Hand-over after the visit to the spraying contractor

They need a folding four-rotor crop-spraying drone with a 20 L tank. They fly their own machines from pickup trucks, several fields a day, and mend them themselves. They and their sister companies would take 500 a year.

What they asked for:

- Carries 20 L, 20 kg of liquid. Empty mass 25 kg with the battery.
- Hovers for at least 9 minutes with a full tank.
- Folded, it stands in a bay 950 × 950 mm and 900 mm high. One person folds and unfolds it without tools.
- Sprays at least 4 L/min over a swath of at least 4 m. The pilot sets the droplet size from the ground.
- Senses obstacles ahead and height above the crop, and gives the pilot a forward view.
- Tank and battery come out without tools, for washing and swapping.
- A damaged arm, propeller blade or spray head is changed at the field's edge with hand tools in 30 minutes.
- Pesticide, liquid fertiliser, dust and a daily hose-down. Electrics to IP55.
- Jolts of 5 g with an empty tank, in the truck and in bad landings.

It must take the battery they already charge: 52 V, 30 Ah, 10 kg. Its body is 172 × 124 mm and reaches 193 mm below a wider head. Its own latches grip under an edge 53 mm below the head. The power socket opens downward, 92 mm from the body's centre.

We assemble in-house and have a general machine shop, welding and printing. Regional suppliers cover composites, forgings, castings, pressings, plastics, rubber, tube work, textiles and electronics.

## Design

## What the rotors and arms must carry

The layout adds up to 29.8 kg empty: battery 10.0, frame and equipment 7.2, tank 1.8, landing gear 1.0, arms 6.3, rotors 2.0, blades 0.8, spray heads 0.7. With 20 kg of liquid that is 49.8 kg, or 122 N a rotor. I size the structure for 245 N a rotor, about twice hover.

- Arm at the hinge station: 245 N × 0.588 m = 144 N m.
- Carbon tube, 40 × 1.5, where it leaves its socket: 245 × 0.463 = 113 N m over 1.68 cm³ = 67 MPa.
- Rail at its peg holes, 100 mm from the middle: 245 × 0.546 = 134 N m over 1.74 cm³ = 77 MPa.

## Four arms in one small bay

| Choice | Taken | Rejected, and why |
|---|---|---|
| Fold | Pins canted 23.5°, 134° of swing | Upright pins put both arms of a side on one line, so the tubes collide. Arms that drop straight down reach 659 mm from a plane 475 mm up; raising the frame by 184 mm puts the tank's handle at 921 mm, over the limit. |
| Lock | Threaded sleeve round two half shells | An over-centre latch opposite the pin leaves 132 N m to the 27.4 mm wide lug, and the pin's 0.1 mm of play becomes 0.1 × 588/27.4 = 2 mm at the rotor. |
| Tank | Centred between the rotors, battery behind | With the two swapped, emptying the tank changes the trim by 20 × 9.81 × 0.203 = 40 N m. |
| Spray | Spinning discs | A pressure nozzle ties droplet size to flow. A disc's speed sets it separately. |

The cant raises the folded front arms and lowers the rear ones by 17°. Their axes are 170 mm apart in height where they pass. The battery's 20 N m is trimmed by the nose equipment and, at worst, 8 N more on each rear rotor.

## A fold without play

The sleeve slides 90 mm, the last three turns on a 54 × 6 thread. Its cone then draws the half shells together. An O-ring's drag resists loosening, and a ribbed rubber ring parks the sleeve.

The half shells are weakest at their roots. The moving one is 48 over 39 mm there, with ribs along its edges. If it bears the full 128 N m alone, the two bending parts add up to 117/3.6 + 51/1.6 = about 65 MPa. The fixed one is 50 over 41 mm without ribs: 131/3.4 + 57/1.1 = about 90 MPa if the pin takes no share. Moist PA6-GF30 breaks near 100 MPa, which leaves too little, so both halves are 6061-T6 forgings. They yield near 240 MPa but weigh twice as much, 0.6 kg more in all. The joint needs a fatigue test all the same.

## Rotor and blades

Ideal hover power is 122.1^1.5 / √(2 × 1.225 × 0.656) = 1.06 kW a rotor. At a figure of merit of 0.72 the shaft takes 1.48 kW, or 5.9 N m at an estimated 2,400 rpm. The rear motors, with up to 8 N more to lift, can need 6.3 N m until the tank has partly emptied. A motor with a 20 mm stack is rated for 5.7 N m and would fall 0.6 N m short. Mine has a 25 mm stack in the same bell, hence about 5.7 × 25/20 = 7.1 N m, 13 % above the need; a bench run has to confirm that rating. It peaks at 11. Direct drive avoids a gearbox.

Two 6001 bearings stand 17 mm apart. Pitching at 1.5 rad/s loads a two-bladed rotor with about 14 N m, hence 14/0.017 = 0.8 kN a bearing, against a static rating of 2.4 kN.

At 3,500 rpm a blade pulls 0.1 × 366² × 0.216 = 2.9 kN. Its pivot bush is held in the hub and in the hub cap, in double shear. Beside the bush the blade has (30 − 10.15) × 5.5 = 109 mm², so 27 MPa. The hole's edge sees about three times that, too near the strength of moist PA6-GF30: the eye must grow thicker or wider, then pass a spin and fatigue test. Disc springs give the pivot's friction, whatever the bolt's torque.

Propellers are 914 mm across and neighbouring tips clear by 377 mm.

## Liquid and spray

A 5 L/min pump feeds two 82 mm discs about 1.4 m apart, under the rear rotors. At 16,000 rpm the rim runs at 69 m/s, and a ring of acetal sees 1,410 × 69² = 6.7 MPa. A 2 mm orifice at each head shares the flow, and its drip valve shuts when the pump stops.

The stalks swing up 70° before the rear arms fold. A disc spring's 550 N on two nylon washers gives about 1.8 N m of friction, against 0.5 N m of weight.

## Pieces at 500 a year

| Pieces | Material and process | What it asks of the shape |
|---|---|---|
| Rails, cross members | 6063 box, sawn and drilled | Straight, square cuts |
| Root block halves, 8 | A380, die-cast | Draft, ribs, no undercuts |
| Hinge halves | 6061-T6, forged | Draft; bores, threads and the fork's gap cut afterwards |
| Sleeves, clip brackets, leg sockets, blades, nose tray, battery bay | PA6-GF30, moulded | Draft, cored walls; fits cut afterwards |
| Tube clamps | 6063, own extrusion | One section, then bored and slit |
| Arm stubs | 6061 tube, sawn | Drilled and tapped in a jig |
| Controller cases, stator bases, bells, hubs, nozzle housings | 6061, milled or turned | Few set-ups |
| Deck, hanger, shelf, radar bracket | 5052, laser-cut | One bend at most |
| Leg hoops | 6063 tube, bent soft and aged | One 50 mm bend radius |
| Canopy, rear cover | ASA, moulded | Straight pull |
| Tank | HDPE, rotationally moulded | Even 2.8 mm wall, ports welded on |
| Discs | Acetal, moulded | Two halves, welded |
| Shafts, spacers, pivot bushes | 303 stainless, turned | Fits cut in one chucking |
| Jaws, feet | EPDM, moulded | No thin edges |

Stators, magnet rings, controllers, arm tubes, pump, flow meter, radars, camera, battery strap and avionics are bought.

## Power across a moving joint

A 400 A blade connector under the battery's socket feeds a potted distribution board. One 8 mm harness runs to each arm and parts at a 16 mm sealed connector in the stub. A coil in the arm tube pays out the 90 mm that folding takes. Four controllers limited to 90 A draw 360 A, or 375 A with nozzles, pump and avionics, under the battery's 400 A fuse. The rear hoses run outside the tubes, with slack behind each stalk.

## Building and mending

1. Rails, cross members and stubs go into the lower root halves; the upper halves close them.
2. Hinge sockets are bonded and screwed on. Clip brackets and legs share the root bolts.
3. Battery bay and board follow, then potting, avionics, canopy, pump and radars.
4. Tank, latches, battery and its strap go in.
5. Each arm is built complete and pinned on with one bolt.

An arm comes off by that bolt, its connector and, at the rear, its hose. A blade needs the hub cap off. A spray head leaves at its stalk, with its hose drawn off and its lead unplugged under the arm tube; an unbroken lead would have to be cut and spliced.

## Check against the brief

| Target | Verdict |
|---|---|
| 20 L, 20 kg | Met for volume: about 22 L to the brim. Lift to be tested. |
| 25 kg empty | Missed: 29.8 kg, before the sleeve switches. All but the given battery would have to shed almost a quarter; will the buyer take the extra mass instead? |
| 9 min hover | To be tested. 4 × 1.48/0.92 = 6.4 kW, 119 A at 54 V, and 10 A for spraying; 24 Ah of use gives 11 min |
| Folded 950 × 950 × 900 mm | Met on the layout: about 845 × 850 × 790 |
| Folding by one person, no tools | To be tested; every lock is hand-worked |
| 4 L/min | To be tested; pump rated at 5 |
| 4 m swath, droplet size | To be tested; disc speed is set by radio |
| Obstacles, height, pilot's view | To be tested; two radars on the front crossbar, camera under the nose |
| Tank and battery out without tools | Met: two plungers, a dry-break coupling and a plug free the tank; the battery has its own latches and a strap that opens by hand |
| Repair in 30 min | To be timed, and missed if the fixed hinge half breaks; the spray head's lead parts at a sealed plug, so nothing has to be cut |
| IP55 | To be tested; the covers only shed spray, so potting and sealed plugs must do it |
| Pesticide, liquid fertiliser | Not shown: aluminium nozzle housings and O-rings, whose rubber isn't chosen yet, stand in the liquid. They need soaking in the contractor's products, and other materials if they suffer |
| 5 g jolts | To be drop-tested; a leg at its crossbar sees 365 N × 52 mm over 0.314 cm³ = 60 MPa with all four down, or 120 MPa on one skid; 6063-T6 yields from about 170. In the truck, rubber jaws must hold the folded arms at five times their weight; that grip is still to be worked out |
| Given battery | To be tested: it fits as drawn. Guide ribs and latch edges both stand 0.5 mm off it, as packs differ and swell and the plug's blades float by 1 mm; 0.25 mm at the ribs would be thin for a moulding of this size. The latches grip by 1.3 mm, where an edge 1 mm off would leave them 0.8, and a hand-closed strap, screwed to both rails, backs them up |
| 500 a year | The processes suit it, but 2,000 each of controller cases, stator bases, bells and hubs have to be milled or turned; machine hours and cost are still to be reckoned |

Trade-offs I accept:

- Glass-filled blades flex more than carbon-filled ones would.
- A broken potted board is a workshop job.
- The stalks must be raised by hand before folding.

Not accepted:

- A broken fixed hinge half is bonded on, so it is a workshop job. It needs a joint that unscrews, or the buyer must say whether it counts as part of the arm.
- No sensor tells the pilot that a sleeve is open. A switch under each sleeve must keep all rotors still until the four are screwed home; it costs a lead in each arm. This need is missed. I have to work out where under the thread a sealed switch answers only to the sleeve's last part of a turn, and how the speed controller reports it, since the fold connector's four signal poles are taken.

The model that follows lacks these switches and the stronger blade eye. Both hold up its release, as does the open question of the fixed hinge half.

design.py (build123d, millimetres) builds the pieces and their assembly, and ends with product, the parts list, where each made piece names the folder of its shop programs. Its other words: bodies: what moves as one, the first standing still; joins: how the copies of a body hold; joints: a tree, each at 0 in the pose drawn; stops: copies that meet at the end of a range; cables: drawn only; order: each copy with the way it comes from, and how far; show: about six seconds of the product at work; carries: the load of its use; yearly: how many are made in a year; spec: the ratings, loads, sizes and flows of such a product; drives: what moves each axis; tools: tool points with their payload; balances: it walks, flies, swims or balances. Part 1 of 5:

FILE: design.py
"""Folding four-rotor crop-spraying drone, 20 L, drawn folded. The nose points to -y."""
import functools
import math

from build123d import *


# Arms. Along an arm, X runs outward from the hinge pin's station.
ARM_Z = 475
HINGE_X, HINGE_Y = 236, 230
ARM_AZIMUTH, CANT, FOLD = 45, 23.5, 134
PIN_OFFSET = 32
MOTOR_AT = 588
CORNERS = [(-1, -1), (1, -1), (-1, 1), (1, 1)]  # front left, front right, rear left, rear right
TUBE_D, TUBE_WALL, TUBE_FROM, TUBE_TO = 40, 1.5, 69, 642
STUB_WALL, STUB_FROM, STUB_TO = 3, -86, 3
STUB_PEG_AT, STUB_PEG_HOLE = -66, 5.1
BUNG_T, HARNESS, FOLD_PLUG_D, FOLD_PLUG = 10, 8, 16, (-36, -8, 14)  # the fold connector's back, joint and front
COIL_FROM, COIL_PITCH, COIL_TURNS, COIL_R = 110, 90, 4, 9  # the harness's service loop
STUB_SCREWS = [(x, angle) for x in (-38, -22) for angle in (90, 180, 270)]

# Folding joint
SOCKET_D, SOCKET_BORE, SOCKET_FROM, SOCKET_TO, STOP_BORE = 48, 40.25, -45, 125, 37
STUB_SEAT, STUB_SEAT_CORED = 40.1, 39.2
SHELL_D, SHELL_BORE, SHELL_FROM, SHELL_TO, SHELL_PLAY = 50, 41, 6, 66, 0.2
SHELL_FLARE, SHELL_CONE, SHELL_R = (1, 5.5), 12, 5  # the cone narrows to the socket's diameter at the half shells' end
EDGE_RIB_T, THROAT_H = 4.5, 28  # ribs along the moving half shell's edges, and the room between them at its root
LOCK_D, LOCK_PITCH, LOCK_FLANK, LOCK_CREST, LOCK_PLAY, LOCK_AT = 54, 6, 30, 2.3, 0.2, 28
RELIEF_BELOW = 0.15  # a thread's relief lies so much deeper than its root
FORK_GAP, FORK_OUT, FORK_R = 28, 23, 9
LUG_W, LUG_R, LUG_TO = 27.4, 7.5, 26
BUSH_D, BUSH_L, BUSH_TIGHT, HINGE_BOLT = 8, FORK_GAP - 0.1, 0.03, 6
CROSS_PIN_D, CROSS_PIN_HOLE, CROSS_PIN_L, CROSS_PIN_AT = 4, 4.1, 45, 84
DRAG_RING, DRAG_RING_AT, DRAG_GROOVE_W = (45, 2), 90, 2.6  # an O-ring that keeps the closed sleeve from shaking loose
SLEEVE_L, SLEEVE_D, SLEEVE_END_D, SLEEVE_BORE, SLEEVE_PARKED, SLEEVE_FLUTES = 66, 60, 54, 48.4, 118, 12
SLEEVE_RELIEF = (14, 23)
RING_NOSE, RING_FLANGE, RING_RIBS, RING_RIB_W, RING_TIGHT = (SLEEVE_BORE - 0.6, 12), (52, 4), 3, 3, 0.35

# Frame
BOX_W, BOX_H, BOX_WALL = 20, 50, 1.5
RAIL_X, RAIL_FROM, RAIL_TO, CROSS_Y = 150, -266, 376, 121
FRAME_TOP, FRAME_BOTTOM = ARM_Z + BOX_H / 2, ARM_Z - BOX_H / 2
PEG_D, RAIL_PEGS, CROSS_PEG = 10, (100, 200), 126
CABLE_PORT_D, NODE_PORT_Y, BAY_PORT_Y = 24, 152, 346
ROOT_WALL, ROOT_FLOOR, ROOT_RIB, ROOT_GAP, ROOT_BOSS_D, CORE_DRAFT = 1.6, 2, 3.2, 0.2, 10.4, 2
ROOT_H = BOX_H / 2 + ROOT_FLOOR
MOUTH_WALL, MOUTH_HALF = 5, 26  # the wall that the stub leaves by, between its two bolts
FLANGE_T, LIMITER_D, LIMITER_HOLE = 5, 8, 7.9  # nylon flanges under a root bolt, and the metal sleeves that bear its load
ROOT_PLAN = [(92, 107, 5), (136, 107, 2), (136, 88, 5), (170, 88, 8), (224, 134, 8), (224, 177, 7), (183, 218, 7), (136, 218, 5),
             (136, 174.5, 2), (120, 174.5, 7), (120, 135, 2), (92, 135, 5)]
EJECTOR_D, EJECTORS = 4, [(163, 207.5), (163, 186.5), (221.5, 153), (200.5, 116.5)]  # they fill the ribs' sharp corners
CROSS_BOLT, CLIP_BOLTS = (104, CROSS_Y), [(217, 174), (180, 211)]
PAD_SIZE, GUIDE_X, GUIDE_T, GUIDE_Z, WASHER_M5 = (BOX_W, 110, 5), 80, 12, (455, 498), 1
SIDE_PAD_Z, KEY_X, KEY_Y = 470, 26, -77
LATCH_Z, LATCH_PIN, LATCH_BITE, LATCH_STROKE, LATCH_FLANGE_T, LATCH_RIVET_Y = 441, 8, 8, 10, 3, 18
CLIP_AT, CLIP_T, CLIP_RIB = 352, 22, 2.4
CLIP_RIBS = [((-73, -99), (-34, -14)), ((-90, -64), (-42, -84)), ((-80, -38), (-24, -61)), ((-68, -12), (-22, -31)), ((-58, 12), (-24, -2))]
CLIP_PLAN = [(-85, -72, 20), (-84, -112, 3), (-69, -112, 3), (-9, -30, 6), (10, -30, 14), (19, -24, 2), (4, 30, 2),
             (-10, 31, 20), (-44, 25, 14)]
CLIP_FOOT = [(196, 144, 0), (225, 144, 0), (225, 178, 7), (181, 222, 7), (168.5, 209.5, 7), (196, 182, 10)]
JAW_D, JAW_WRAP, JAW_TILT, JAW_W, JAW_TIGHT = 52, 218, 16, 20, 0.4

# Landing gear
LEG_D, LEG_WALL, LEG_BEND_R, LEG_SPLAY, LEG_RAKE = 20, 1.2, 50, 12.7, 26.5
LEG_TOP, LEG_SUNK = (160, 168), 9
FOAM_D, FOAM_UP, FOAM_ALONG = 36, 46, 30
LEG_SOCKET_D, LEG_SOCKET_L, LEG_BOLTS, LEG_PIN_AT = 27, 40, (-14, 30), 27
TIE_Z, TIE_W, LEG_LEADS = 298, 4.5, (0, 14, -7)  # the radars' leads lie so far behind the front left leg
BAR_D, BAR_WALL, BAR_Z = 16, 1, 247
LEG_CLAMP_D, LEG_CLAMP_W, LEG_CLAMP_PIVOT, LEG_CLAMP_PINCH, TONGUE_T, TONGUE_W = 26, 16, 20, 16.5, 5, 13
BAR_END_D, BAR_END_TIP, BAR_END_SHOULDER, BAR_END_FLOOR, BAR_END_L, BAR_END_SCREW = 20, 5, 9, 11.5, 29, 19

# Canopy, nose and battery bay
WALL, DRAFT = 2.2, 1
CANOPY_Z, CANOPY_REAR, CANOPY_EDGE_R = 451, -128, 6
CANOPY_PLAN = [(50, -346, 200), (118, -338, 22), (150, -304, 60), (175, -268, 22), (175, CANOPY_REAR, 9)]
CANOPY_ROOF = {-350: [(45, 548, 14), (66, 511, 8), (130, 506, 100), (190, 498, 0)],
               -120: [(47, 604, 14), (62, 562, 8), (90, 561, 100), (190, 529, 0)]}
CANOPY_LIP, CANOPY_NOTCH = (465, 120, 146), (-223, 506)
CANOPY_POSTS, POST_TOP = [(-122, -292), (122, -292)], 500
INSERT_W, INSERT_Z, INSERT_Y, INSERT_DEPTH, INSERT_SCREWS = 89, (456, 529), -336, 18, [(-20, 492), (20, 492)]
TRAY_TOP, TRAY_CHIN = 469, (-282, 8.5)
TRAY_PLAN = [(47, INSERT_Y, 3), (51, -342, 3), (116, -334.5, 19), (147, -301.5, 56), (171, -266.5, 19), (171, -226, 5), (113, -226, 3),
             (113, -136, 5)]
TRAY_SCREWS, CROSS_SCREW_X = (-238, -256), 70
GROMMETS, GROMMET_D = [(-40, -266), (40, -266)], 16
DECK_Z, DECK_T, DECK_SIZE, DECK_Y, DECK_SCREWS, RTK_Y = 462, 1.5, (200, 108), -195, (88, 46), 32
BAY_TOP, BAY_FRONT, BAY_STEP, BAY_REAR, BAY_WAIST = 503, 136, 270, 378, 113
BAY_SCREWS, COVER_H, COVER_SCREWS = (282, 364), 44, (300, 322)
BATTERY_SIZE, BATTERY_Y, BATTERY_BOTTOM, BATTERY_TOP = (172, 124), 203, 310, 590
WELL_PLAY, WELL_RIBS, WELL_RIB_W, WELL_RIB_PLAY, LATCH_EDGE_W = 1, (62, 42), 2.4, 0.5, 34
STRAP_Y, STRAP_W, STRAP_T = 235, 25, 2
PLUG_Y, PLUG_Z, PLUG_SIZE, PLUG_SCREW_X, PLUG_BLADES, PLUG_PLAY = 295, 464, (64, 28), 42, (50, 4, 14), 0.6
BOARD_SIZE, BOARD_Y, BOARD_Z, BOARD_T, BOARD_SCREWS = (200, 48), 346, 458, 4, (62, 20)
MAIN_PADS, MAIN_HOLE, MAIN_LEAD, TRUNK_PADS, TRUNK_LEAD, DATA_PADS, DATA_LEAD = (14, -2), 7, 10, (44, 0), 5, (0, 2), 3
ARM_PLUG_SIZE, ARM_PLUG_LEAD, ARM_PLUG_FRONT, ARM_PLUG_REAR = (24, 18, 18), 11, (88, 9), (86, -13)
ARM_PLUG_PITCH, ARM_PLUG_HOLE, ARM_PLUG_ROWS = 12, 3.8, (-4, 5)  # its power pins, and its rows of power and signal pins
CAPACITOR_D, CAPACITORS, DIODE_AT, FUSE_AT = 12.5, [(x, 15) for x in (-28, 0, 28)], (0, -17), (33, 0)
DAM_X, DAM_Y, DAM_TOP, POT_TOP = 102.5, 319.5, 466.5, 465

# Tank
TANK_WALL, TANK_SHOULDER, TANK_TOP, TANK_BOTTOM = 2.8, FRAME_TOP + PAD_SIZE[2], 671, 254
TANK_UPPER = [(183, -102, 45), (183, 102, 45)]
TANK_LOWER = [(32, -68, 28), (58, -88, 28), (134, -88, 42), (134, 88, 42)]
TANK_GROOVE = (50, 26, 11)  # from the middle, radius, depth
CATCH_W, CATCH_DEPTH = 11, 12  # the grooves that the latches' pins stand in
SUMP_D, SUMP_Y, SUMP_TO, SUMP_Z, OUTLET_Z = 46, -75, 16, 265, 261
HANDLE_T, HANDLE_PLAN = 34, [(-178, 650, 0), (95, 650, 0), (95, 692, 0), (32, 737, 45), (-112, 737, 36)]
HANDLE_EYE = [(-117, 660, 0), (66, 660, 0), (22, 708, 22), (-98, 708, 18)]
NECK_AT, NECK_TILT, NECK_D, NECK_THREAD_D, NECK_PITCH, NECK_H, NECK_MOUTH, NECK_SEAT = (143, 703), 32, 122, 114, 6, 24, 102, -3
NECK_THREAD_AT, NECK_THREAD_DEPTH, NECK_CREST, NECK_FLANK, NECK_PLAY = 3.5, 2.5, 2.2, 15, 0.3
NECK_HOLE, NECK_FLANGE = 106, (116, 2.5)
CAP_D, CAP_SKIRT_D, CAP_WALL, CAP_RIBS, CAP_KNOB, CAP_GRIP_AT = 130, 119.5, 3, 12, (58, 16), 13
CAP_SEAL_T, CAP_SEAL_FREE, CAP_RELIEF = 2, 3, (18.5, 25)
BREATHER_D, BREATHER_SKIRT, AIR_HOLES, AIR_HOLE_D, AIR_HOLE_AT = 6, 22, 6, 3, 6.5
STRAINER_DEPTH, STRAINER_WALL, STRAINER_RIM = 50, 1.5, 104.8
FOOT_AT, FOOT_D, FOOT_TIP_D, FOOT_H = (99, 46), 38, 30, 46
FOOT_WEB, BOSS_D, BOSS_H, BOSS_INSERT, BOSS_DRILLED = 5, 24, 11, (6, 8), 9
PORT_HOLE, PORT_FLANGE, PORT_T, PORT_L, PORT_SEAL = 18, 28, 9, 4, (17, 1.55)
LEVEL_Y, PORT_THREAD = 36, 12

# Pump, meter, camera and radars
SHEET_T, BEND_R = 2, 2
HANGER_Y, HANGER_W, HANGER_BOTTOM, HANGER_SCREWS = -136, 300, 398, (96, 407)
SHELF_Z, PUMP_X, PUMP_FRONT, LINE_Y, LINE_Z = 394, 93, -258, -238, 369
PUMP_SCREWS, METER_X, METER_SCREWS = [(PUMP_X + x, y) for x in (-19, 19) for y in (-156, -182)], -3, [(-15, -222), (9, -222)]
RADAR_PLATE, RADAR_Z, RADAR_SCREWS, SADDLE_X, SADDLE_SCREWS = (106, 86), 252, (36, 33), 47, 24
HOSE, MAIN_HOSE, RAIL_HOSE, RAIL_CLIP_Y, ARM_HOSE, ARM_HOSE_AT = 8, 12, (168, 424), 45, (30, -28), 440
ALTIMETER_SIZE, ALTIMETER_SCREW_X = (62, 40, 12), 37

# Drive unit. Heights are above the tube's axis.
CLAMP_D, CLAMP_BORE, CLAMP_EXTRUDED, CLAMP_TOP, CLAMP_FLANGE_T, KEEL_W, KEEL_Z = 44, 40.1, 39.4, 25, 2.5, 12, -38
CLAMP_PINCH_Z, CLAMP_PINCH, CLAMP_SLIT = -29, (-55, -21, 13), 2
CLAMP_WINDOWS, CLAMP_WINDOW_W, CLAMP_WINDOW_Z, CLAMP_RIVETS, RIVET_HOLE = (-43, 16), 10, (-8, 2), (-24, 28), 4.1
CASE_W, CASE_FROM, CASE_TO, CASE_TOP, CASE_ROOF = 56, -73, 47, 54, 3
CASE_SCREWS = [(x, y) for x in (-67, 35) for y in (-25, 25)]
CASE_GROOVES, CASE_GROOVE = range(35, 51, 3), (1.5, 1)
CABLE_AT, CABLE_HOLE, NOZZLE_LEAD_AT = -45, 20, -95
MOTOR_D, MOTOR_SCREWS, BASE_D, BASE_T, PAD_D, PAD_TOP, TOWER_D = 104, 17.5, 88, 2.5, 60, 61, 36
STATOR_D, STATOR_Z, STATOR_SLOTS, AIR_GAP = 96, (62, 87), 36, 0.5
RING_Z, RING_BORE, BELL_TOP, BELL_VENTS, VENT_W, VENT_DEPTH, BELL_COVER_T = (59, 92), 99, 100, 12, 12, 4, 1
BELL_RECESS, BELL_WEB = (22, 47), 3
SHAFT_D, SHAFT_TIGHT, SHAFT_HEAD, BEARING, BEARING_Z, INNER_RING_D = 12, 0.04, (18, 3), (28, 8), (63, 80), 17
HUB_W, HUB_T, HUB_PAD, HUB_CAP_T, HUB_SCREWS, PIVOT_Y = 28, 7, 36, 6, (9, 13), 35
BLADE_ROOT_D, BLADE_ROOT_T, BLADE_TOE, ROTOR_PARKED = 30, 5.5, 3.4, 3
BLADE_WASHER, WASHER_T, BLADE_SPRING, BLADE_SPRING_T, WASHER_M6 = (20, 10.5), 2, (20, 10.2), 1.7, 1.6
PIVOT_BUSH_D, PIVOT_SEAT_D, PIVOT_TIGHT, PIVOT_FLANGE, PIVOT_THREAD_L = 10, 11, 0.05, (14, 1.5), 13
HUB_Z = BELL_TOP + BELL_COVER_T
BLADE_Z = HUB_Z + HUB_T + BLADE_SPRING_T + WASHER_T + BLADE_ROOT_T / 2
HUB_CAP_Z = BLADE_Z + BLADE_ROOT_T / 2 + WASHER_T
PIVOT_BUSH_L = HUB_CAP_Z + HUB_CAP_T - HUB_Z
# 36 x 19 inch blade: distance from the pivot, chord, its middle, thickness, pitch angle, droop.
# Its root rises at the angle at which lift and spin balance, so that the neck is pulled and hardly bent.
BLADE_ROWS = [(8, 24, 0, 5, 0, 0), (24, 31, 0, 5.8, 4, -0.7), (46, 43, -3, 6, 16, -1.5), (76, 62, -5, 5.5, 25, -2.3), (112, 71, -6, 5.5, 26, -2.4),
              (165, 66, -4, 5, 22, -0.8),
              (230, 56, -3, 4.5, 17, 3), (300, 46, -2, 4, 13.5, 8.5), (365, 36, -2, 3.2, 11, 14), (402, 27, -4, 2.6, 10, 17),
              (422, 14, -8, 2, 9.5, 19)]
BLADE_EDGE, BLADE_CAMBER = 0.9, 0.035
LENS_D, LENS_SKIRT, LENS_L, LENS_NOSE_D, LAMP_BOARD_D, LAMP_BOARD_T = 47, 7, 24, 32, 39.5, 1.6
HOLDER_AT, HOLDER_T, HOLDER_BORE, HOLDER_MOUTH = 326, 12, 38, 29
HOLDER_PLAN = [(24, -24, 4), (58, -12, 6), (80, 44, 10), (72, 72, 6), (80, 100, 10), (74, 136, 10), (20, 147, 150)]
HOLDER_WINDOW = [(28, 56, 10), (62, 79, 4), (69, 102, 6), (65, 128, 5), (19, 137, 140)]

# Nozzle. Along the stalk, depths run down from STALK_AT.
TILT_AT, TILT_BOLT, TILT_RANGE = (35, -50), 6, 70  # the pivot about which the stalk is raised for folding
CHEEK_T, CHEEK_R, CHEEK_SCREWS, TILT_WASHER, TILT_SPRING_T = 3, 11, (27, 40), (18, 6.4, 1), 1
STALK_LUG_R, STALK_LUG_FOOT, STALK_LUG_SCREWS, STALK_LUG_TAPPED = 11.5, 13, (-6, 5.5), 9
STALK_AT, STALK_TILT, STALK_L, STALK_WALL, STALK_END = (26, -44), 8, 131, 2.5, 4
STALK_ROWS = [(12, 13.5, 19, 8), (34, 13.5, 22, 3), (60, 14.5, 28, -3), (98, 19, 41, -9), (138, 27, 55, -13)]  # depth, half width, front, back
STALK_REACH, STALK_GRIPS, STALK_GRIP = 32, range(46, 89, 7), (20, 2.4, 0.8)  # ribs across its keel: length, width, height
HOSE_LOOP, LEAD_LOOP = [(-63, -108), (-82, -33)], [(-66, -108), (-86, -26)]  # slack behind the stalk, about the nozzle's seat
NOZZLE_PLUG = 11, 28, 23, 9  # diameter and length, and its lead's depth and reach from the hole in the arm tube
NOZZLE_CAP, NOZZLE_CAP_ROOF, NOZZLE_CAP_SCREW, NOZZLE_SIDE_SCREW = (44, 22), 3, 10, 13
NOZZLE_D, NOZZLE_FROM, NOZZLE_TO, NOZZLE_FLANGE, NOZZLE_SPOUT = 36, 9, 68, (46, 52, 64), 32
NOZZLE_MOTOR, NOZZLE_SHAFT, NOZZLE_FLATS, NOZZLE_CHAMBER = (28, 15, 50), 5, 4, (4, 14, 55)
INLET_X, INLET_Z, VALVE_X, VALVE_D, VALVE_Z = 22, 58.5, 29, 12, (28, 48)
VALVE_STEM, ORIFICE_D, INLET_SEAL = 7, 2, (6, 1.5, 1.2)  # the O-ring's bore and cord, and its groove's depth
DISC_D, DISC_AT, DISC_WALL, DISC_DROP, DISC_GAP, DISC_VANES = 82, 65, 1.6, 8, 3, 18

ALONG_X, ALONG_Y, ALONG_Z = Vector(1, 0, 0), Vector(0, 1, 0), Vector(0, 0, 1)
CUT, COMMON = Mode.SUBTRACT, Mode.INTERSECT


# ---------------------------------------------------------------- sketching aids
def sin(degrees):
    return math.sin(math.radians(degrees))


def cos(degrees):
    return math.cos(math.radians(degrees))


def tan(degrees):
    return math.tan(math.radians(degrees))


def both_sides(half):
    """The corners of a symmetric outline, from those of its +x half."""
    return [*half, *((-x, *rest) for x, *rest in reversed(half))]


def oblong(x0, x1, y0, y1, radius=0):
    return [(x0, y0, radius), (x1, y0, radius), (x1, y1, radius), (x0, y1, radius)]


def four(x, y):
    return [(sx * x, sy * y) for sx, sy in CORNERS]


def outline(corners, inset=0.0, plane=Plane.XY):
    """A face through corners (x, y) or (x, y, radius), drawn inset all round."""
    points = [Vector(*c[:2]) for c in corners]
    sense = math.copysign(1, sum(a.cross(b).Z for a, b in zip(points, points[1:] + points[:1])))
    marks = []
    for k, corner in enumerate(corners):
        come, go = (points[k] - points[k - 1]).normalized(), (points[(k + 1) % len(points)] - points[k]).normalized()
        turn = math.atan2(come.cross(go).Z, come.dot(go))
        inward = ALONG_Z.cross(come + go).normalized() * sense
        tip, convex = points[k] + inward * inset / math.cos(turn / 2), math.copysign(1, turn * sense)
        radius = max(corner[2] - convex * inset, 0.3) if corner[2:] and corner[2] else 0
        back = radius * abs(math.tan(turn / 2))
        marks.append((tip - come * back, tip + inward * convex * radius * (1 / math.cos(turn / 2) - 1), tip + go * back))
    edges = []
    for (start, middle, end), following in zip(marks, marks[1:] + marks[:1]):
        if start != end:
            edges.append(Edge.make_three_point_arc(start, middle, end))
        edges.append(Edge.make_line(end, following[0]))
    return Face(Wire(edges)).moved(plane.location)


def outline_ring(outer, bore):
    return Face(Wire.make_circle(outer / 2), [Wire.make_circle(bore / 2)])


def prism(corners, z0, z1, draft=0.0, inset=0.0, plane=Plane.XY):
    """The outline drawn out from z0 to z1; with draft it narrows on the way."""
    first = outline(corners, inset, plane.offset(z0))
    if not draft:
        return Solid.extrude(first, plane.z_dir * (z1 - z0))
    return Solid.make_loft([first.outer_wire(), outline(corners, inset + abs(z1 - z0) * tan(draft), plane.offset(z1)).outer_wire()], ruled=True)


def rod(at, way, d, length, draft=0.0):
    """A round boss, pin or hole that starts at a point; with draft it narrows on the way."""
    plane = Plane(Vector(at), z_dir=Vector(way))
    return Solid.make_cone(d / 2, d / 2 - length * tan(draft), length, plane) if draft else Solid.make_cylinder(d / 2, length, plane)


def through(at, way, d, length):
    """A hole that reaches equally far to both sides of a point."""
    return rod(Vector(at) - Vector(way).normalized() * length / 2, way, d, length)


def block(x0, x1, y0, y1, z0, z1):
    return Solid.make_box(x1 - x0, y1 - y0, z1 - z0, Plane((x0, y0, z0)))


def rib(a, b, thick, z0, z1, draft=0.5, plane=Plane.XY):
    """A straight rib from a to b that stands on z0."""
    a, b = Vector(*a), Vector(*b)
    side = ALONG_Z.cross(b - a).normalized() * thick / 2
    return prism([(p.X, p.Y) for p in (a - side, b - side, b + side, a + side)], z0, z1, draft, plane=plane)


def turned(corners, axis=Axis.Z):
    """A solid of revolution from corners (radius, height)."""
    plane = Plane.XZ if axis == Axis.Z else Plane((0, 0, 0), x_dir=(0, 1, 0), z_dir=(0, 0, -1))
    return Solid.revolve(outline(corners, plane=plane), 360, axis)


def thread_ridge(pitch, foot, tip, crest, flank, z, start, half_turns, lean=0.0):
    """A right-hand trapezoidal ridge between two radii. It passes +x at height z, and begins so many turns from there."""
    half_foot = crest / 2 + tan(flank) * abs(tip - foot)
    section = outline([(foot, -half_foot), (tip + lean, -crest / 2), (tip, crest / 2), (foot, half_foot)], plane=Plane.XZ)
    half_turn = sweep(section, Edge.make_helix(pitch, pitch / 2, tip), is_frenet=True, mode=Mode.PRIVATE)
    return [half_turn.moved(Pos(0, 0, z + (start + n / 2) * pitch) * Rot(Z=360 * (start + n / 2))) for n in range(half_turns)]


def facing(at, way):
    """The place of a screw, nut or fitting whose +z points that way."""
    return Plane(Vector(at), z_dir=Vector(way)).location


def point(place, *at):
    return (place * Pos(*at)).position


def heading(place, *way):
    return point(place, *way) - place.position


def level_edges(shape, z):
    return [e for e in shape.edges() if abs(e.bounding_box().min.Z - z) < 0.01 and abs(e.bounding_box().max.Z - z) < 0.01]


piece = functools.cache


# ---------------------------------------------------------------- where the links lie
def hinge_place(sx, sy):
    """X along the open arm, Y toward the side it folds to, Z along the pin. Front arms fold back and up, rear arms forward and down."""
    out = Vector(sx * cos(ARM_AZIMUTH), sy * sin(ARM_AZIMUTH), 0)
    side = Vector(sx * sin(ARM_AZIMUTH), -sy * cos(ARM_AZIMUTH), 0) * cos(CANT) - ALONG_Z * sy * sin(CANT)
    return Plane((sx * HINGE_X, sy * HINGE_Y, ARM_Z), x_dir=out, z_dir=out.cross(side)).location


def knuckle_place(sx, sy):
    return hinge_place(sx, sy) * Pos(0, PIN_OFFSET) * Rot(Z=FOLD) * Pos(0, -PIN_OFFSET)


def arm_place(sx, sy):
    """X along the folded arm, Z the way that is up in flight."""
    hinge = hinge_place(sx, sy)
    return knuckle_place(sx, sy) * hinge.inverse() * Plane(hinge.position, x_dir=heading(hinge, 1, 0, 0), z_dir=ALONG_Z).location


def root_place(sx, sy, sz):
    return Plane((0, 0, ARM_Z), x_dir=(sx, 0, 0), z_dir=(0, 0, sz)).location


def clip_place(sx, sy):
    """The clip that holds the folded arm of that corner: Z along the tube toward its hinge, Y away from the frame's middle plane."""
    tube = arm_place(sx, sy) * Pos(CLIP_AT, 0, 0)
    along = -heading(tube, 1, 0, 0)
    return Plane(tube.position, x_dir=ALONG_X - along * along.X, z_dir=along).location


def leg_way(sx, sy):
    return Vector(sx * sin(LEG_SPLAY) * cos(LEG_RAKE), sy * sin(LEG_RAKE), -cos(LEG_SPLAY) * cos(LEG_RAKE))


def leg_point(sx, sy, z):
    return Vector(sx * LEG_TOP[0], sy * LEG_TOP[1], ARM_Z - ROOT_H) + leg_way(sx, sy) * (z - ARM_Z + ROOT_H) / leg_way(sx, sy).Z


def leg_seat(sx, sy):
    """On the root block's underside: X the way that the leg leans, Z down."""
    way = leg_way(sx, sy)
    return Plane(leg_point(sx, sy, ARM_Z - ROOT_H), x_dir=(way.X, way.Y, 0), z_dir=-ALONG_Z).location


def leg_clamp_place(sx, sy):
    """Z along the leg, X toward the middle of the crossbar, Y toward the other leg."""
    way = leg_way(sx, sy)
    inward = ((ALONG_X - way * way.X) * -sx).normalized()
    return Plane(leg_point(sx, sy, BAR_Z - inward.Z * LEG_CLAMP_PIVOT), x_dir=inward, z_dir=way * -sx * sy).location


def bar_end_place(sx, sy):
    """At the pivot screw: Z along the crossbar, Y along the screw."""
    clamp = leg_clamp_place(sx, sy)
    return Plane(point(clamp, LEG_CLAMP_PIVOT, 0, 0), x_dir=heading(clamp, 0, 1, 0).cross(ALONG_X * -sx), z_dir=ALONG_X * -sx).location


LEG_TILT = math.degrees(math.acos(-leg_way(1, 1).Z))
LEG_BOLT_SPOTS = [(p.X, p.Y) for p in (point(leg_seat(1, 1), LEG_BOLTS[0], side * LEG_BOLTS[1], 0) for side in (-1, 1))]
ROOT_BOSSES = [*CLIP_BOLTS, *LEG_BOLT_SPOTS]
BAR_Y, BAR_HALF = bar_end_place(1, 1).position.Y, bar_end_place(1, 1).position.X - BAR_END_FLOOR
NECK = Pos(NECK_AT[0], 0, NECK_AT[1]) * Rot(Y=NECK_TILT)
OUTLET = Pos(0, SUMP_Y, OUTLET_Z) * Rot(X=-90)  # Z into the tank, Y down
TILT = Pos(TILT_AT[0], 0, TILT_AT[1]) * Plane.XZ.location  # X outward, Y up, Z along the stalk's pivot
STALK = Pos(STALK_AT[0], 0, STALK_AT[1]) * Rot(Y=180 - STALK_TILT) * Rot(Z=180)  # Z down the stalk, X outward


# ---------------------------------------------------------------- canopy, nose and battery bay
@piece
def canopy_body(inset):
    """A drafted skirt under a sloping roof with a hump along the middle."""
    with BuildPart() as body:
        loft([outline(both_sides([(190, CANOPY_Z - 20, 0), *reversed(row)]), inset * 1.02, Plane.XZ.offset(-y)) for y, row in CANOPY_ROOF.items()],
             ruled=True)
        add(prism(both_sides(CANOPY_PLAN), CANOPY_Z, CANOPY_Z + 170, 1.5 * DRAFT, inset), mode=COMMON)
        roof = [f for f in body.faces() if f.center().Z > FRAME_TOP and f.normal_at().Z > 0.2]
        fillet([e for f in roof for e in f.edges() if sum(e in g.edges() for g in roof) == 1], CANOPY_EDGE_R - inset)
    return body.part


TAB_HALF = CROSS_SCREW_X + 14
CANOPY_TAB = oblong(-TAB_HALF, TAB_HALF, CANOPY_REAR - 3, -CROSS_Y + 8, 1)


def insert_outline(play=0.0):
    return both_sides([(INSERT_W / 2 + play, INSERT_Z[0] - 20 * bool(play), 0 if play else 3), (INSERT_W / 2 - 1 + play, INSERT_Z[1] + play, 13)])


@piece
def make_canopy():
    lip, lip_end, lip_foot = CANOPY_LIP
    notch_y, notch_z = CANOPY_NOTCH
    with BuildPart() as canopy:
        add(canopy_body(0))
        add(canopy_body(WALL), mode=CUT)
        add(prism(both_sides([(lip_foot + 12, CANOPY_Z - 6), (lip_end, lip, 30)]), 280, 360, plane=Plane.XZ), mode=CUT)
        add(prism(insert_outline(0.3), 330, 360, plane=Plane.XZ), mode=CUT)
        add(prism([(notch_y - 2, CANOPY_Z - 1), (-110, CANOPY_Z - 1), (-110, FRAME_TOP), (notch_y, FRAME_TOP)], -180, 180, plane=Plane.YZ), mode=CUT)
        for side in (-1, 1):  # room for the root blocks
            add(prism([(notch_y - 0.3, FRAME_TOP - 7), (-110, FRAME_TOP - 7), (-110, notch_z), (notch_y + 0.2, notch_z, 5)], side * (TAB_HALF + 4),
                      side * 180, plane=Plane.YZ), mode=CUT)
        add(prism(CANOPY_TAB, FRAME_TOP, FRAME_TOP + WALL, DRAFT))  # screwed to the cross member
        add([rod((side * CROSS_SCREW_X, -CROSS_Y, FRAME_TOP), ALONG_Z, 4.5, WALL) for side in (-1, 1)], mode=CUT)
        for x, y in CANOPY_POSTS:
            add(rod((x, y, POST_TOP), ALONG_Z, 7, 40, -DRAFT) & canopy_body(WALL / 2))
            add(rod((x, y, POST_TOP), ALONG_Z, 3, 16, DRAFT / 2), mode=CUT)
    return canopy.part


def insert_body(inset):
    """Built face up: the rim lies on z = 0."""
    straight, bevel = INSERT_DEPTH / 2, 10
    rings = [(0, inset), (straight - 0.4 * inset, inset + straight * tan(DRAFT)), (INSERT_DEPTH - inset, bevel + 0.4 * inset)]
    corners = [(x, z - INSERT_Z[0], r + 10 * (r < 10)) for x, z, r in insert_outline()]
    return Solid.make_loft([outline(corners, i, Plane.XY.offset(z)).outer_wire() for z, i in rings], ruled=True)


@piece
def make_nose_insert():
    wall = 2
    with BuildPart() as insert:
        add(insert_body(0))
        add(insert_body(wall), mode=CUT)
        for x, z in INSERT_SCREWS:
            add(rod((x, z - INSERT_Z[0], 0), ALONG_Z, 5.6, INSERT_DEPTH - wall / 2, -0.5))
            add(rod((x, z - INSERT_Z[0], 0), ALONG_Z, 2.5, INSERT_DEPTH - wall, 0.5), mode=CUT)
    return insert.part


def tray_body(inset, top=TRAY_TOP):
    """The tray's hull; its floor rises toward the chin."""
    chin_y, chin_angle = TRAY_CHIN
    floor = FRAME_BOTTOM - WALL + inset
    hull = prism(both_sides(TRAY_PLAN), top, floor, DRAFT, inset - (top - TRAY_TOP) * tan(DRAFT))
    return hull.split(Plane((0, chin_y, floor), z_dir=(0, sin(chin_angle), cos(chin_angle))))


def tray_posts(inset):
    return [rod((x, y, POST_TOP - inset), -ALONG_Z, 13 - 2 * inset, POST_TOP - FRAME_BOTTOM + 10, -DRAFT) for x, y in CANOPY_POSTS]


UPSTAND = both_sides([(32, TRAY_TOP), (28, TRAY_TOP + 32, 5)])
TRAY_TAB = oblong(-TAB_HALF, TAB_HALF, -141, -CROSS_Y + 9, 1)
DECK_SPOTS = [(x, DECK_Y + y) for x, y in four(*DECK_SCREWS)]
TRAY_SPOTS = [(side * RAIL_X, y) for side in (-1, 1) for y in TRAY_SCREWS]
INSERT_PLACE = Pos(0, INSERT_Y, TRAY_TOP) * Rot(X=90 + DRAFT) * Pos(0, INSERT_Z[0] - TRAY_TOP, 0)


@piece
def make_nose_tray(drilled=True):
    floor = FRAME_BOTTOM
    with BuildPart() as tray:
        add(tray_body(0))
        add(tray_body(WALL), mode=CUT)
        upstand = [(INSERT_Y, TRAY_TOP), (INSERT_Y + WALL, TRAY_TOP), (INSERT_Y + WALL - 32 * tan(DRAFT) - 0.3, TRAY_TOP + 32),
                   (INSERT_Y - 32 * tan(DRAFT), TRAY_TOP + 32)]
        add(prism(upstand, -32, 32, plane=Plane.YZ) & prism(UPSTAND, 320, 350, plane=Plane.XZ))  # carries the nose insert
        add([post & tray_body(WALL / 2, POST_TOP + 1) for post in tray_posts(0)])
        add(tray_posts(WALL), mode=CUT)
        add([rod((x, y, POST_TOP), -ALONG_Z, 3.8, 4) for x, y in CANOPY_POSTS], mode=CUT)
        for x, y in DECK_SPOTS:
            add(rod((x, y, floor), ALONG_Z, 7, DECK_Z - floor, DRAFT))
            add(rod((x, y, floor), ALONG_Z, 2.3, DECK_Z - floor, -DRAFT / 2), mode=CUT)
        add([rib((x, -143), (x, -300), 1.8, floor - 1, floor + 8) for x in (-62, 0, 62)])
        add(prism(TRAY_TAB, floor, floor - WALL, DRAFT))
        add(prism(TRAY_TAB, floor, TRAY_TOP, -DRAFT), mode=CUT)  # the cross member closes the tray here
        for side in (-1, 1):
            add(prism(oblong(side * RAIL_X - BOX_W / 2 - 0.3, side * RAIL_X + BOX_W / 2 + 0.3, -232, -220), floor, TRAY_TOP + 1, -DRAFT), mode=CUT)
        add([rod((x, y, floor), -ALONG_Z, 4.5, WALL) for x, y in [*TRAY_SPOTS, (-CROSS_SCREW_X, -CROSS_Y), (CROSS_SCREW_X, -CROSS_Y)]], mode=CUT)
        add([through((x, y, floor), ALONG_Z, GROMMET_D, 8) for x, y in GROMMETS], mode=CUT)
        if drilled:
            add([through(point(INSERT_PLACE, x, z - INSERT_Z[0], 0), heading(INSERT_PLACE, 0, 0, 1), 3.2, 8) for x, z in INSERT_SCREWS], mode=CUT)
    return tray.part


def bay_body(inset):
    inner = RAIL_X - BOX_W / 2 - 0.3
    plan = [(BAY_WAIST, BAY_FRONT, 5), (BAY_WAIST, BAY_STEP, 3), (inner, BAY_STEP, 5), (inner, BAY_REAR, 6)]
    return prism(both_sides(plan), BAY_TOP, FRAME_BOTTOM + inset, DRAFT, inset)


BAY_SPOTS = [*((side * RAIL_X, y) for side in (-1, 1) for y in BAY_SCREWS), (-CROSS_SCREW_X, CROSS_Y), (CROSS_SCREW_X, CROSS_Y)]
COVER_SPOTS = [(side * RAIL_X, y) for side in (-1, 1) for y in COVER_SCREWS]
BAY_PORTS = [(BAY_WAIST - 2, NODE_PORT_Y + 3), (RAIL_X - 12, BAY_PORT_Y)]
BAY_DRAINS = [(100, 145), (120, 360), (62, 312), (10, 314)]
BOARD_SPOTS = [(x, BOARD_Y + y) for x, y in four(*BOARD_SCREWS)]
POT_PLAN = both_sides([(DAM_X, BAY_REAR - 1), (DAM_X, DAM_Y, 3)])


@piece
def make_battery_bay(drilled=True):
    floor = FRAME_BOTTOM + WALL
    width, depth = BATTERY_SIZE
    well = oblong(-width / 2 - WELL_PLAY, width / 2 + WELL_PLAY, BATTERY_Y - depth / 2 - WELL_PLAY, BATTERY_Y + depth / 2 + WELL_PLAY, 2)
    guide = [(2, FRAME_BOTTOM), (WELL_RIB_PLAY, FRAME_BOTTOM), (WELL_RIB_PLAY, BAY_TOP - 6), (1.4, BAY_TOP), (2, BAY_TOP)]
    dam = both_sides([(DAM_X + 1.8, BAY_REAR - 1.5), (DAM_X + 1.8, DAM_Y - 1.8, 4.8)])
    with BuildPart() as bay:
        add(bay_body(0))
        for side in (-1, 1):
            add(prism(oblong(side * (RAIL_X - 12), side * (RAIL_X + 10), BAY_STEP + 6, BAY_REAR - 6, 1), BAY_TOP, FRAME_TOP, DRAFT))
        add(prism(oblong(-TAB_HALF, TAB_HALF, CROSS_Y - 9, BAY_FRONT + 2, 1), BAY_TOP, FRAME_TOP, DRAFT))
        add(bay_body(WALL), mode=CUT)
        add(prism([*((x, BAY_FRONT - 10) for x, *_ in well[:2]), *well[2:]], floor, BAY_TOP, 0.5, -3.2) & bay_body(WALL / 2))
        add(prism(well, FRAME_BOTTOM, BAY_TOP, -0.5), mode=CUT)
        for sx, sy in CORNERS:  # eight ribs guide the battery onto its plug
            for x, y, out in ((sx * width / 2, sy * WELL_RIBS[1], ALONG_X * sx), (sx * WELL_RIBS[0], sy * depth / 2, ALONG_Y * sy)):
                add(prism(guide, -WELL_RIB_W / 2, WELL_RIB_W / 2, plane=Plane((x, BATTERY_Y + y, 0), x_dir=out, z_dir=out.cross(ALONG_Z))))
        edge = [(2, FRAME_BOTTOM), (WELL_RIB_PLAY, FRAME_BOTTOM), (WELL_RIB_PLAY, FRAME_BOTTOM + 3), (2, FRAME_BOTTOM + 6)]
        for out in (-ALONG_X, ALONG_X):  # the battery's latches grip under these edges
            add(prism(edge, -LATCH_EDGE_W / 2, LATCH_EDGE_W / 2,
                      plane=Plane((out.X * width / 2, BATTERY_Y, 0), x_dir=out, z_dir=out.cross(ALONG_Z))))
        add([rib((x, BAY_STEP - 2), (x, DAM_Y - 1), 1.8, floor - 1, floor + 7) for x in (-76, -22, 22, 76)])
        add(prism(dam, floor, DAM_TOP, 0.5).cut(prism(POT_PLAN, floor, DAM_TOP, -0.5)))  # holds the resin round the power board
        for x, y, top, hole in [*((x, y, BOARD_Z, 2.5) for x, y in BOARD_SPOTS), *((side * PLUG_SCREW_X, PLUG_Y, PLUG_Z, 3.5) for side in (-1, 1))]:
            add(rod((x, y, floor), ALONG_Z, hole + 4.5, top - floor, DRAFT))
            add(rod((x, y, top), -ALONG_Z, hole, top - floor + 1, DRAFT / 2), mode=CUT)
        add([rod((x, y, FRAME_TOP), ALONG_Z, 4.5, 3) for x, y in BAY_SPOTS + COVER_SPOTS], mode=CUT)
        add([rod((side * x, y, FRAME_BOTTOM), ALONG_Z, 4, WALL) for side in (-1, 1) for x, y in BAY_DRAINS], mode=CUT)
        if drilled:
            add([through((side * x, y, ARM_Z), ALONG_X, CABLE_PORT_D, 10) for side in (-1, 1) for x, y in BAY_PORTS], mode=CUT)
    return bay.part


def rear_cover_body(inset):
    inner = RAIL_X - BOX_W / 2 + 0.5
    with BuildPart() as body:
        add(prism(oblong(-inner, inner, BAY_STEP, BAY_REAR + 0.5, 12), BAY_TOP, BAY_TOP + COVER_H - inset, 4 * DRAFT, inset))
        fillet(level_edges(body.part, BAY_TOP + COVER_H - inset), 7 - inset)
    return body.part


@piece
def make_rear_cover():
    with BuildPart() as cover:
        add(rear_cover_body(0))
        for side in (-1, 1):
            add(prism(oblong(side * (RAIL_X - 11), side * (RAIL_X + 9), COVER_SCREWS[0] - 9, COVER_SCREWS[1] + 9, 1), BAY_TOP, BAY_TOP + WALL, DRAFT))
        add(rear_cover_body(WALL), mode=CUT)
        add(prism(oblong(-PLUG_SIZE[0] / 2 - 12, PLUG_SIZE[0] / 2 + 12, BAY_STEP - 20, PLUG_Y + 24, 6), BAY_TOP, BAY_TOP + COVER_H, DRAFT), mode=CUT)
        add([rod((x, y, BAY_TOP), ALONG_Z, 4.5, WALL) for x, y in COVER_SPOTS], mode=CUT)
    return cover.part


# ---------------------------------------------------------------- tank
@piece
def tank_body(inset):
    groove_x, groove_r, groove_depth = TANK_GROOVE
    with BuildPart() as lower:
        add(prism(both_sides(TANK_LOWER), TANK_BOTTOM + inset, TANK_SHOULDER + inset, inset=inset))
        fillet(level_edges(lower.part, TANK_BOTTOM + inset), 16 - inset)
        add([through((side * groove_x, 0, TANK_BOTTOM + groove_depth - groove_r), ALONG_Y, 2 * (groove_r + inset), 240) for side in (-1, 1)],
            mode=CUT)
        fillet(lower.edges(Select.NEW), 7 - inset)
        with BuildSketch(Plane.XZ):
            with Locations(*((side * TANK_LOWER[-1][0], LATCH_Z + (CATCH_W - LATCH_PIN) / 2 - 0.5) for side in (-1, 1))):
                SlotOverall(2 * (CATCH_DEPTH + inset), CATCH_W + 2 * inset)
        extrude(amount=120, both=True, mode=CUT)
        fillet(lower.edges(Select.NEW), 4 - inset)
        add(turned([(0, SUMP_Y + inset), (SUMP_D / 2 - inset, SUMP_Y + inset, 4 - inset), (SUMP_D / 2 - inset, SUMP_TO - inset, 14 - inset),
                    (0, SUMP_TO - inset)], Axis.X).moved(Pos(0, 0, SUMP_Z) * Rot(Z=90)))
        fillet(lower.edges(Select.NEW), 1 + inset)
    with BuildPart() as handle:
        extrude(outline(HANDLE_PLAN, inset, Plane.XZ), HANDLE_T / 2 - inset, both=True)
        extrude(outline(HANDLE_EYE, -inset, Plane.XZ), HANDLE_T, both=True, mode=CUT)
        flat = [e for e in handle.edges() if abs(abs(e.center().Y) - HANDLE_T / 2 + inset) < 0.01]
        fillet([e for e in flat if e.bounding_box().max.Z > TANK_TOP + 25], 10 - inset)
    with BuildPart() as body:
        add(prism(both_sides(TANK_UPPER), TANK_SHOULDER + inset, TANK_TOP - inset, inset=inset))
        fillet(level_edges(body.part, TANK_TOP - inset), 26 - inset)
        fillet(level_edges(body.part, TANK_SHOULDER + inset), 7 - inset)
        add(lower.part)
        fillet([e for e in level_edges(body.part, TANK_SHOULDER + inset)
                if abs(e.center().X) < TANK_LOWER[-1][0] + 1 and abs(e.center().Y) < TANK_LOWER[-1][1] + 1], 3 + inset)
        neck = [(0, -85), (NECK_D / 2 - inset, -85), (NECK_D / 2 - inset, -8 - 0.3 * inset), (NECK_FLANGE[0] / 2 + 0.5 - 0.6 * inset, NECK_SEAT - inset),
                (0, NECK_SEAT - inset)]
        add(handle.part)
        fillet(body.edges(Select.NEW), 3 + inset)
        add(turned(neck).moved(NECK))
        fillet(body.edges(Select.NEW), 3 + inset)
    return body.part


FOOT_SPOTS = four(*FOOT_AT)
TANK_PORTS = [OUTLET, Pos(0, LEVEL_Y, TANK_BOTTOM)]


@piece
def make_tank():
    with BuildPart() as tank:
        add(tank_body(0))
        add(tank_body(TANK_WALL), mode=CUT)
        add(through((0, 0, NECK_SEAT), ALONG_Z, NECK_HOLE, 8).moved(NECK), mode=CUT)
        add([through(port.position, heading(port, 0, 0, 1), PORT_HOLE, 10) for port in TANK_PORTS], mode=CUT)
    return tank.part


STRAINER_TOP, CAP_TOP = NECK_H - 0.1, NECK_H + CAP_SEAL_T + CAP_WALL


@piece
def make_filler_neck():
    """Spin-welded onto the tank by its flange, with a spigot in the mouth, three turns of a 114 x 6 thread and a seat for the strainer."""
    root, bore, seat, ledge = NECK_THREAD_D / 2 - NECK_THREAD_DEPTH, NECK_MOUTH / 2, STRAINER_RIM / 2 + 0.3, STRAINER_TOP - STRAINER_WALL
    flange_r, flange_top = NECK_FLANGE[0] / 2, NECK_SEAT + NECK_FLANGE[1]
    with BuildPart() as neck:
        add(turned([(bore + 0.3, NECK_SEAT - 2.5), (NECK_HOLE / 2 - 0.3, NECK_SEAT - 2.5), (NECK_HOLE / 2, NECK_SEAT), (flange_r, NECK_SEAT),
                    (flange_r, flange_top - 0.3), (root, flange_top), (root, NECK_H), (seat + 0.05, NECK_H), (seat, ledge), (bore, ledge)]))
        add(thread_ridge(NECK_PITCH, root - 0.5, NECK_THREAD_D / 2, NECK_CREST, NECK_FLANK, NECK_THREAD_AT, 0, 6, -0.1))
    return neck.part


CAP_BORE, CAP_ROOT = NECK_THREAD_D - 2 * NECK_THREAD_DEPTH + 2 * NECK_PLAY, NECK_THREAD_D + 2 * NECK_PLAY
CAP_CLEAR = CAP_ROOT / 2 + RELIEF_BELOW  # both ends of the thread are chamfered out to this radius
CAP_GROOVE_AT = NECK_THREAD_AT + 0.1  # the gasket lifts the cap against the thread's lower flank


def cap_body(inset):
    """Built mouth down, about the neck's axis. Outside it is widest at the grip."""
    knob_r, knob_h, side, bore = CAP_KNOB[0] / 2, CAP_KNOB[1], CAP_SKIRT_D / 2, CAP_BORE / 2
    inside = [(CAP_CLEAR, 0), (bore + 0.15, CAP_CLEAR - bore), (bore - 0.1, CAP_TOP - inset, 0.5)]
    skirt = inside if inset else [(side - 0.25, 0), (side, CAP_GRIP_AT), (side - 0.3, CAP_TOP, 2)]
    return turned([(0, 0), *skirt, (knob_r + 4 - inset, CAP_TOP - inset, 1 + inset), (knob_r - inset, CAP_TOP + knob_h - inset, 4.5 - inset),
                   (0, CAP_TOP + knob_h - inset)])


@piece
def make_filler_cap(threaded=True):
    step = 360 / CAP_RIBS
    scallops = [(CAP_D / 2 * cos(k * step + a) * r, CAP_D / 2 * sin(k * step + a) * r, 2) for k in range(CAP_RIBS)
                for a, r in ((-13, 0.96), (-8, 1), (8, 1), (13, 0.96))]
    with BuildPart() as cap:
        add(cap_body(0))
        add(prism(scallops, CAP_GRIP_AT, CAP_GRIP_AT + CAP_WALL, DRAFT))
        add([rib((NECK_THREAD_D / 2 + 1, 0), (CAP_D / 2 - 1, 0), 3, CAP_GRIP_AT + 2, CAP_TOP - 3, DRAFT).rotate(Axis.Z, k * step)
             for k in range(CAP_RIBS)])
        add(cap_body(CAP_WALL), mode=CUT)
        with Locations((0, 0, CAP_TOP + CAP_KNOB[1])):
            Cylinder(BREATHER_D / 2, 4 * CAP_WALL, mode=CUT)
            with PolarLocations(AIR_HOLE_AT, AIR_HOLES):  # the air's way in, under the breather's skirt
                Cylinder(AIR_HOLE_D / 2, 4 * CAP_WALL, mode=CUT)
        if threaded:
            (near, far), free = CAP_RELIEF, CAP_BORE / 2 - 2
            add(turned([(free, near - CAP_CLEAR + free), (CAP_CLEAR, near), (CAP_CLEAR, far), (free, far)]), mode=CUT)
            for groove in thread_ridge(NECK_PITCH, CAP_BORE / 2 - 0.5, CAP_ROOT / 2, NECK_CREST + NECK_PLAY, NECK_FLANK, CAP_GROOVE_AT, -1.1, 8):
                add(groove, mode=CUT)
    return cap.part


def strainer_body(inset):
    top, rim, foot = STRAINER_TOP, NECK_MOUTH / 2 - 1.2 - inset, NECK_MOUTH / 2 - 12 - 0.8 * inset
    return turned([(0, top - STRAINER_DEPTH + inset), (foot, top - STRAINER_DEPTH + inset, 4 - inset), (rim, top), (0, top)])


@piece
def make_strainer():
    seat, wall = STRAINER_TOP - STRAINER_WALL, STRAINER_WALL
    with BuildPart() as basket:
        add([strainer_body(0), rod((0, 0, seat), ALONG_Z, STRAINER_RIM, wall)])
        add(strainer_body(wall), mode=CUT)
        with Locations((0, 0, seat + wall - STRAINER_DEPTH)):
            for radius, count in ((9, 6), (18, 12), (27, 18)):
                with PolarLocations(radius, count):
                    Cylinder(2, 4 * wall, mode=CUT)
    return basket.part


@piece
def make_cap_gasket():
    """Closed-cell foam, drawn as thick as it is before the cap squeezes it by a third."""
    with BuildPart() as gasket:
        extrude(outline_ring(CAP_BORE + 0.6, NECK_MOUTH - 2), CAP_SEAL_FREE)
    return gasket.part


@piece
def make_foot_boss():
    """Spin-welded under the tank's unbroken floor, with a blind hole for an M5 insert."""
    with BuildPart() as boss:
        add(turned([(0, 0), (BOSS_D / 2, 0), (BOSS_D / 2, 0.5 - BOSS_H), (BOSS_D / 2 - 0.5, -BOSS_H), (0, -BOSS_H)]))
        add(rod((0, 0, -BOSS_H), ALONG_Z, BOSS_INSERT[0], BOSS_DRILLED), mode=CUT)
    return boss.part

@piece
def make_port_boss():
    """Spin-welded into the tank's wall, tapped M12, with a seat for a 12 x 2 O-ring."""
    seat_r, seat_z = PORT_SEAL[0] / 2, PORT_SEAL[1] - PORT_T
    with BuildPart() as boss:
        add(turned([(PORT_THREAD / 2, seat_z), (seat_r, seat_z), (seat_r, -PORT_T), (PORT_FLANGE / 2, -PORT_T), (PORT_FLANGE / 2, 0),
                    (PORT_HOLE / 2, 0), (PORT_HOLE / 2, PORT_L - 0.5), (PORT_HOLE / 2 - 0.5, PORT_L), (PORT_THREAD / 2, PORT_L)]))
    return boss.part


@piece
def make_tank_foot():
    seat, web = BOSS_D / 2, -BOSS_H - FOOT_WEB
    with BuildPart() as foot:
        add(turned([(2.75, -BOSS_H), (seat + 0.1, -BOSS_H), (seat + 0.4, 0), (FOOT_D / 2, 0), (FOOT_TIP_D / 2, -FOOT_H, 3),
                    (FOOT_TIP_D / 2 - 5.5, -FOOT_H), (FOOT_TIP_D / 2 - 6.5, web, 2), (2.75, web)]))
    return foot.part


@piece
def make_tank_pad():
    with BuildPart() as pad:
        extrude(outline(oblong(-PAD_SIZE[0] / 2, PAD_SIZE[0] / 2, -PAD_SIZE[1] / 2, PAD_SIZE[1] / 2, 3)), PAD_SIZE[2])
    return pad.part


@piece
def make_tank_guide():
    """Holds the tank fore and aft. X runs from the cross member toward the tank, Y up."""
    reach, (low, high) = CROSS_Y - BOX_W / 2 - TANK_LOWER[-1][1] - 1, GUIDE_Z
    with BuildPart() as guide:
        extrude(outline([(0, low), (reach, low, 3), (reach, high - 16, 6), (reach - 9, high, 2), (0, high)]), GUIDE_T)
    return guide.part


@piece
def make_tank_key():
    """Reaches into the recess in the tank's front; a tank that is turned round lands on it."""
    with BuildPart() as key:
        extrude(outline([(0, GUIDE_Z[0]), (CROSS_Y - BOX_W / 2 + KEY_Y, GUIDE_Z[0] + 20, 6), (CROSS_Y - BOX_W / 2 + KEY_Y, GUIDE_Z[1], 2),
                         (0, GUIDE_Z[1])]), GUIDE_T)
    return key.part


# ---------------------------------------------------------------- frame
def box_tube(start, end, plane):
    wall = oblong(-BOX_W / 2, BOX_W / 2, -BOX_H / 2, BOX_H / 2)
    return prism(wall, start, end, plane=plane).cut(prism(wall, start, end, inset=BOX_WALL, plane=plane))


TAPPED_SHEET = 3.3  # pilot for a 4.2 tapping screw
RAIL_HOLES = [  # place along the rail, the wall (+1 top, -1 bottom), diameter
    *((side * y, wall, PEG_D + 0.1) for side in (-1, 1) for y in RAIL_PEGS for wall in (-1, 1)),
    *((side * LATCH_RIVET_Y, -1, RIVET_HOLE) for side in (-1, 1)),  # the harness lies on this wall, so no screw's point stands in its way
    *((y, -1, TAPPED_SHEET) for y in TRAY_SCREWS), *((y, 1, TAPPED_SHEET) for y in BAY_SCREWS + COVER_SCREWS + (STRAP_Y,))]
CROSS_HALF = RAIL_X - BOX_W / 2 - 0.3
RAIL_PORTS = (-NODE_PORT_Y, NODE_PORT_Y, BAY_PORT_Y)
CRUSH_D, CRUSH_WALL, CRUSH_L = 10, 2, BOX_H - 0.1
CROSS_HOLES = [(side * x, wall, d) for side in (-1, 1) for wall in (-1, 1)
               for x, d in ((CROSS_PEG, PEG_D + 0.1), (CROSS_BOLT[0], CRUSH_D + 0.2), (CROSS_SCREW_X, TAPPED_SHEET))]


@piece
def make_rail():
    with BuildPart() as rail:
        add(box_tube(RAIL_FROM, RAIL_TO, Plane((0, 0, 0), x_dir=ALONG_X, z_dir=ALONG_Y)))
        add([through((0, y, wall * BOX_H / 2), ALONG_Z, d, 6) for y, wall, d in RAIL_HOLES], mode=CUT)
        add([through((0, y, 0), ALONG_X, CABLE_PORT_D, BOX_W) for y in RAIL_PORTS], mode=CUT)
    return rail.part


@piece
def make_cross_member():
    with BuildPart() as member:
        add(box_tube(-CROSS_HALF, CROSS_HALF, Plane.YZ))
        add([through((x, 0, wall * BOX_H / 2), ALONG_Z, d, 6) for x, wall, d in CROSS_HOLES], mode=CUT)
    return member.part


@piece
def make_crush_spacer():
    """Drops through both walls of the cross member, and stands between the root shells round a root bolt."""
    with BuildPart() as spacer:
        extrude(outline_ring(CRUSH_D, CRUSH_D - 2 * CRUSH_WALL), CRUSH_L)
    return spacer.part


def root_body(inset):
    return prism(ROOT_PLAN, ROOT_GAP / 2, ROOT_H - inset * ROOT_FLOOR / ROOT_WALL, DRAFT + (CORE_DRAFT - DRAFT) * inset / ROOT_WALL, inset)


def root_channels():
    """The seats of rail, cross member and arm stub, and the way of the harness with its connector."""
    seat = Pos(HINGE_X, HINGE_Y) * Rot(Z=ARM_AZIMUTH)
    return [prism(oblong(RAIL_X - BOX_W / 2, RAIL_X + BOX_W / 2, 60, 240), BOX_H / 2, 0, -CORE_DRAFT),
            prism(oblong(60, RAIL_X, CROSS_Y - BOX_W / 2, CROSS_Y + BOX_W / 2), BOX_H / 2, 0, -CORE_DRAFT),
            rod((STUB_FROM - 1, 0, 0), ALONG_X, TUBE_D, 60).moved(seat), rod((100, NODE_PORT_Y - 2, 0), ALONG_X, FOLD_PLUG_D + 3, 68)]


@piece
def make_root_shell_a():
    """Half of a root block: a die-cast, ribbed shell that clamps rail, cross member and stub metal to metal. Its inside is."""
    seat, floor, low, beside = Pos(HINGE_X, HINGE_Y) * Rot(Z=ARM_AZIMUTH), BOX_H / 2, ROOT_GAP / 2, (BOX_W + ROOT_RIB) / 2 + 0.1
    stub = Plane(seat)
    with BuildPart() as inside:
        ribs = [((RAIL_X + beside, 85), (RAIL_X + beside, 220)), (LEG_BOLT_SPOTS[0], (RAIL_X - 9, LEG_BOLT_SPOTS[0][1])),
                ((RAIL_X + beside, CROSS_Y - 3), (226, CROSS_Y - 3))]
        add([rib(a, b, ROOT_RIB, floor + 0.5, low, CORE_DRAFT) for a, b in ribs])
        add([rib((x, -w), (x, w), ROOT_RIB, floor + 0.5, low, CORE_DRAFT, stub) for x, w in ((STUB_FROM + 5, 30), (STUB_PEG_AT, 52))])
        mouth = SOCKET_FROM - 1  # this wall bears the arm's moment and the pull of two bolts
        add(rib((mouth, -MOUTH_HALF), (mouth, MOUTH_HALF), 2 * MOUTH_WALL, floor + 0.5, low, CORE_DRAFT, stub))
        add(rib((STUB_FROM + 5, 0), (SOCKET_FROM - 2, 0), ROOT_RIB, floor + 0.5, 10, CORE_DRAFT, stub))
        add([rod((x, y, low), ALONG_Z, ROOT_BOSS_D, floor + 0.5 - low, -CORE_DRAFT) for x, y in ROOT_BOSSES])
        add([rod((x, y, low), ALONG_Z, EJECTOR_D, floor + 0.5 - low, -CORE_DRAFT) for x, y in EJECTORS])
        for (x, y), walls in zip(ROOT_BOSSES, [(0, 45), (45, 90), (90, 180)]):  # three bosses run into the walls that lie these ways
            add([rib((x, y), (x + 10 * cos(way), y + 10 * sin(way)), ROOT_BOSS_D + 1.4, floor + 0.5, low, CORE_DRAFT) for way in walls])
        add(root_body(ROOT_WALL / 2), mode=COMMON)
    with BuildPart() as shell:
        add(root_body(0))
        add(root_body(ROOT_WALL), mode=CUT)
        add(inside.part)
        add(root_channels(), mode=CUT)
        add([rod((x, y, floor), -ALONG_Z, PEG_D, 2, 3) for x, y in [*((RAIL_X, y) for y in RAIL_PEGS), (CROSS_PEG, CROSS_Y)]])
        add(rod(point(seat, STUB_PEG_AT, 0, floor), -ALONG_Z, 5.4, floor - TUBE_D / 2 + 2.5, 3))
        add([rod((x, y, ROOT_H), -ALONG_Z, 5.3, ROOT_H, -CORE_DRAFT) for x, y in [*ROOT_BOSSES, CROSS_BOLT]], mode=CUT)
    return shell.part


@piece
def make_root_shell_b():
    with BuildPart() as shell:
        add(make_root_shell_a().mirror(Plane.XZ))
    return shell.part


STUB_PEG_WAYS = [Vector(0, sin(a), cos(a)) for a in (CANT, -CANT, 180 + CANT, 180 - CANT)]  # two serve a left arm, two a right one
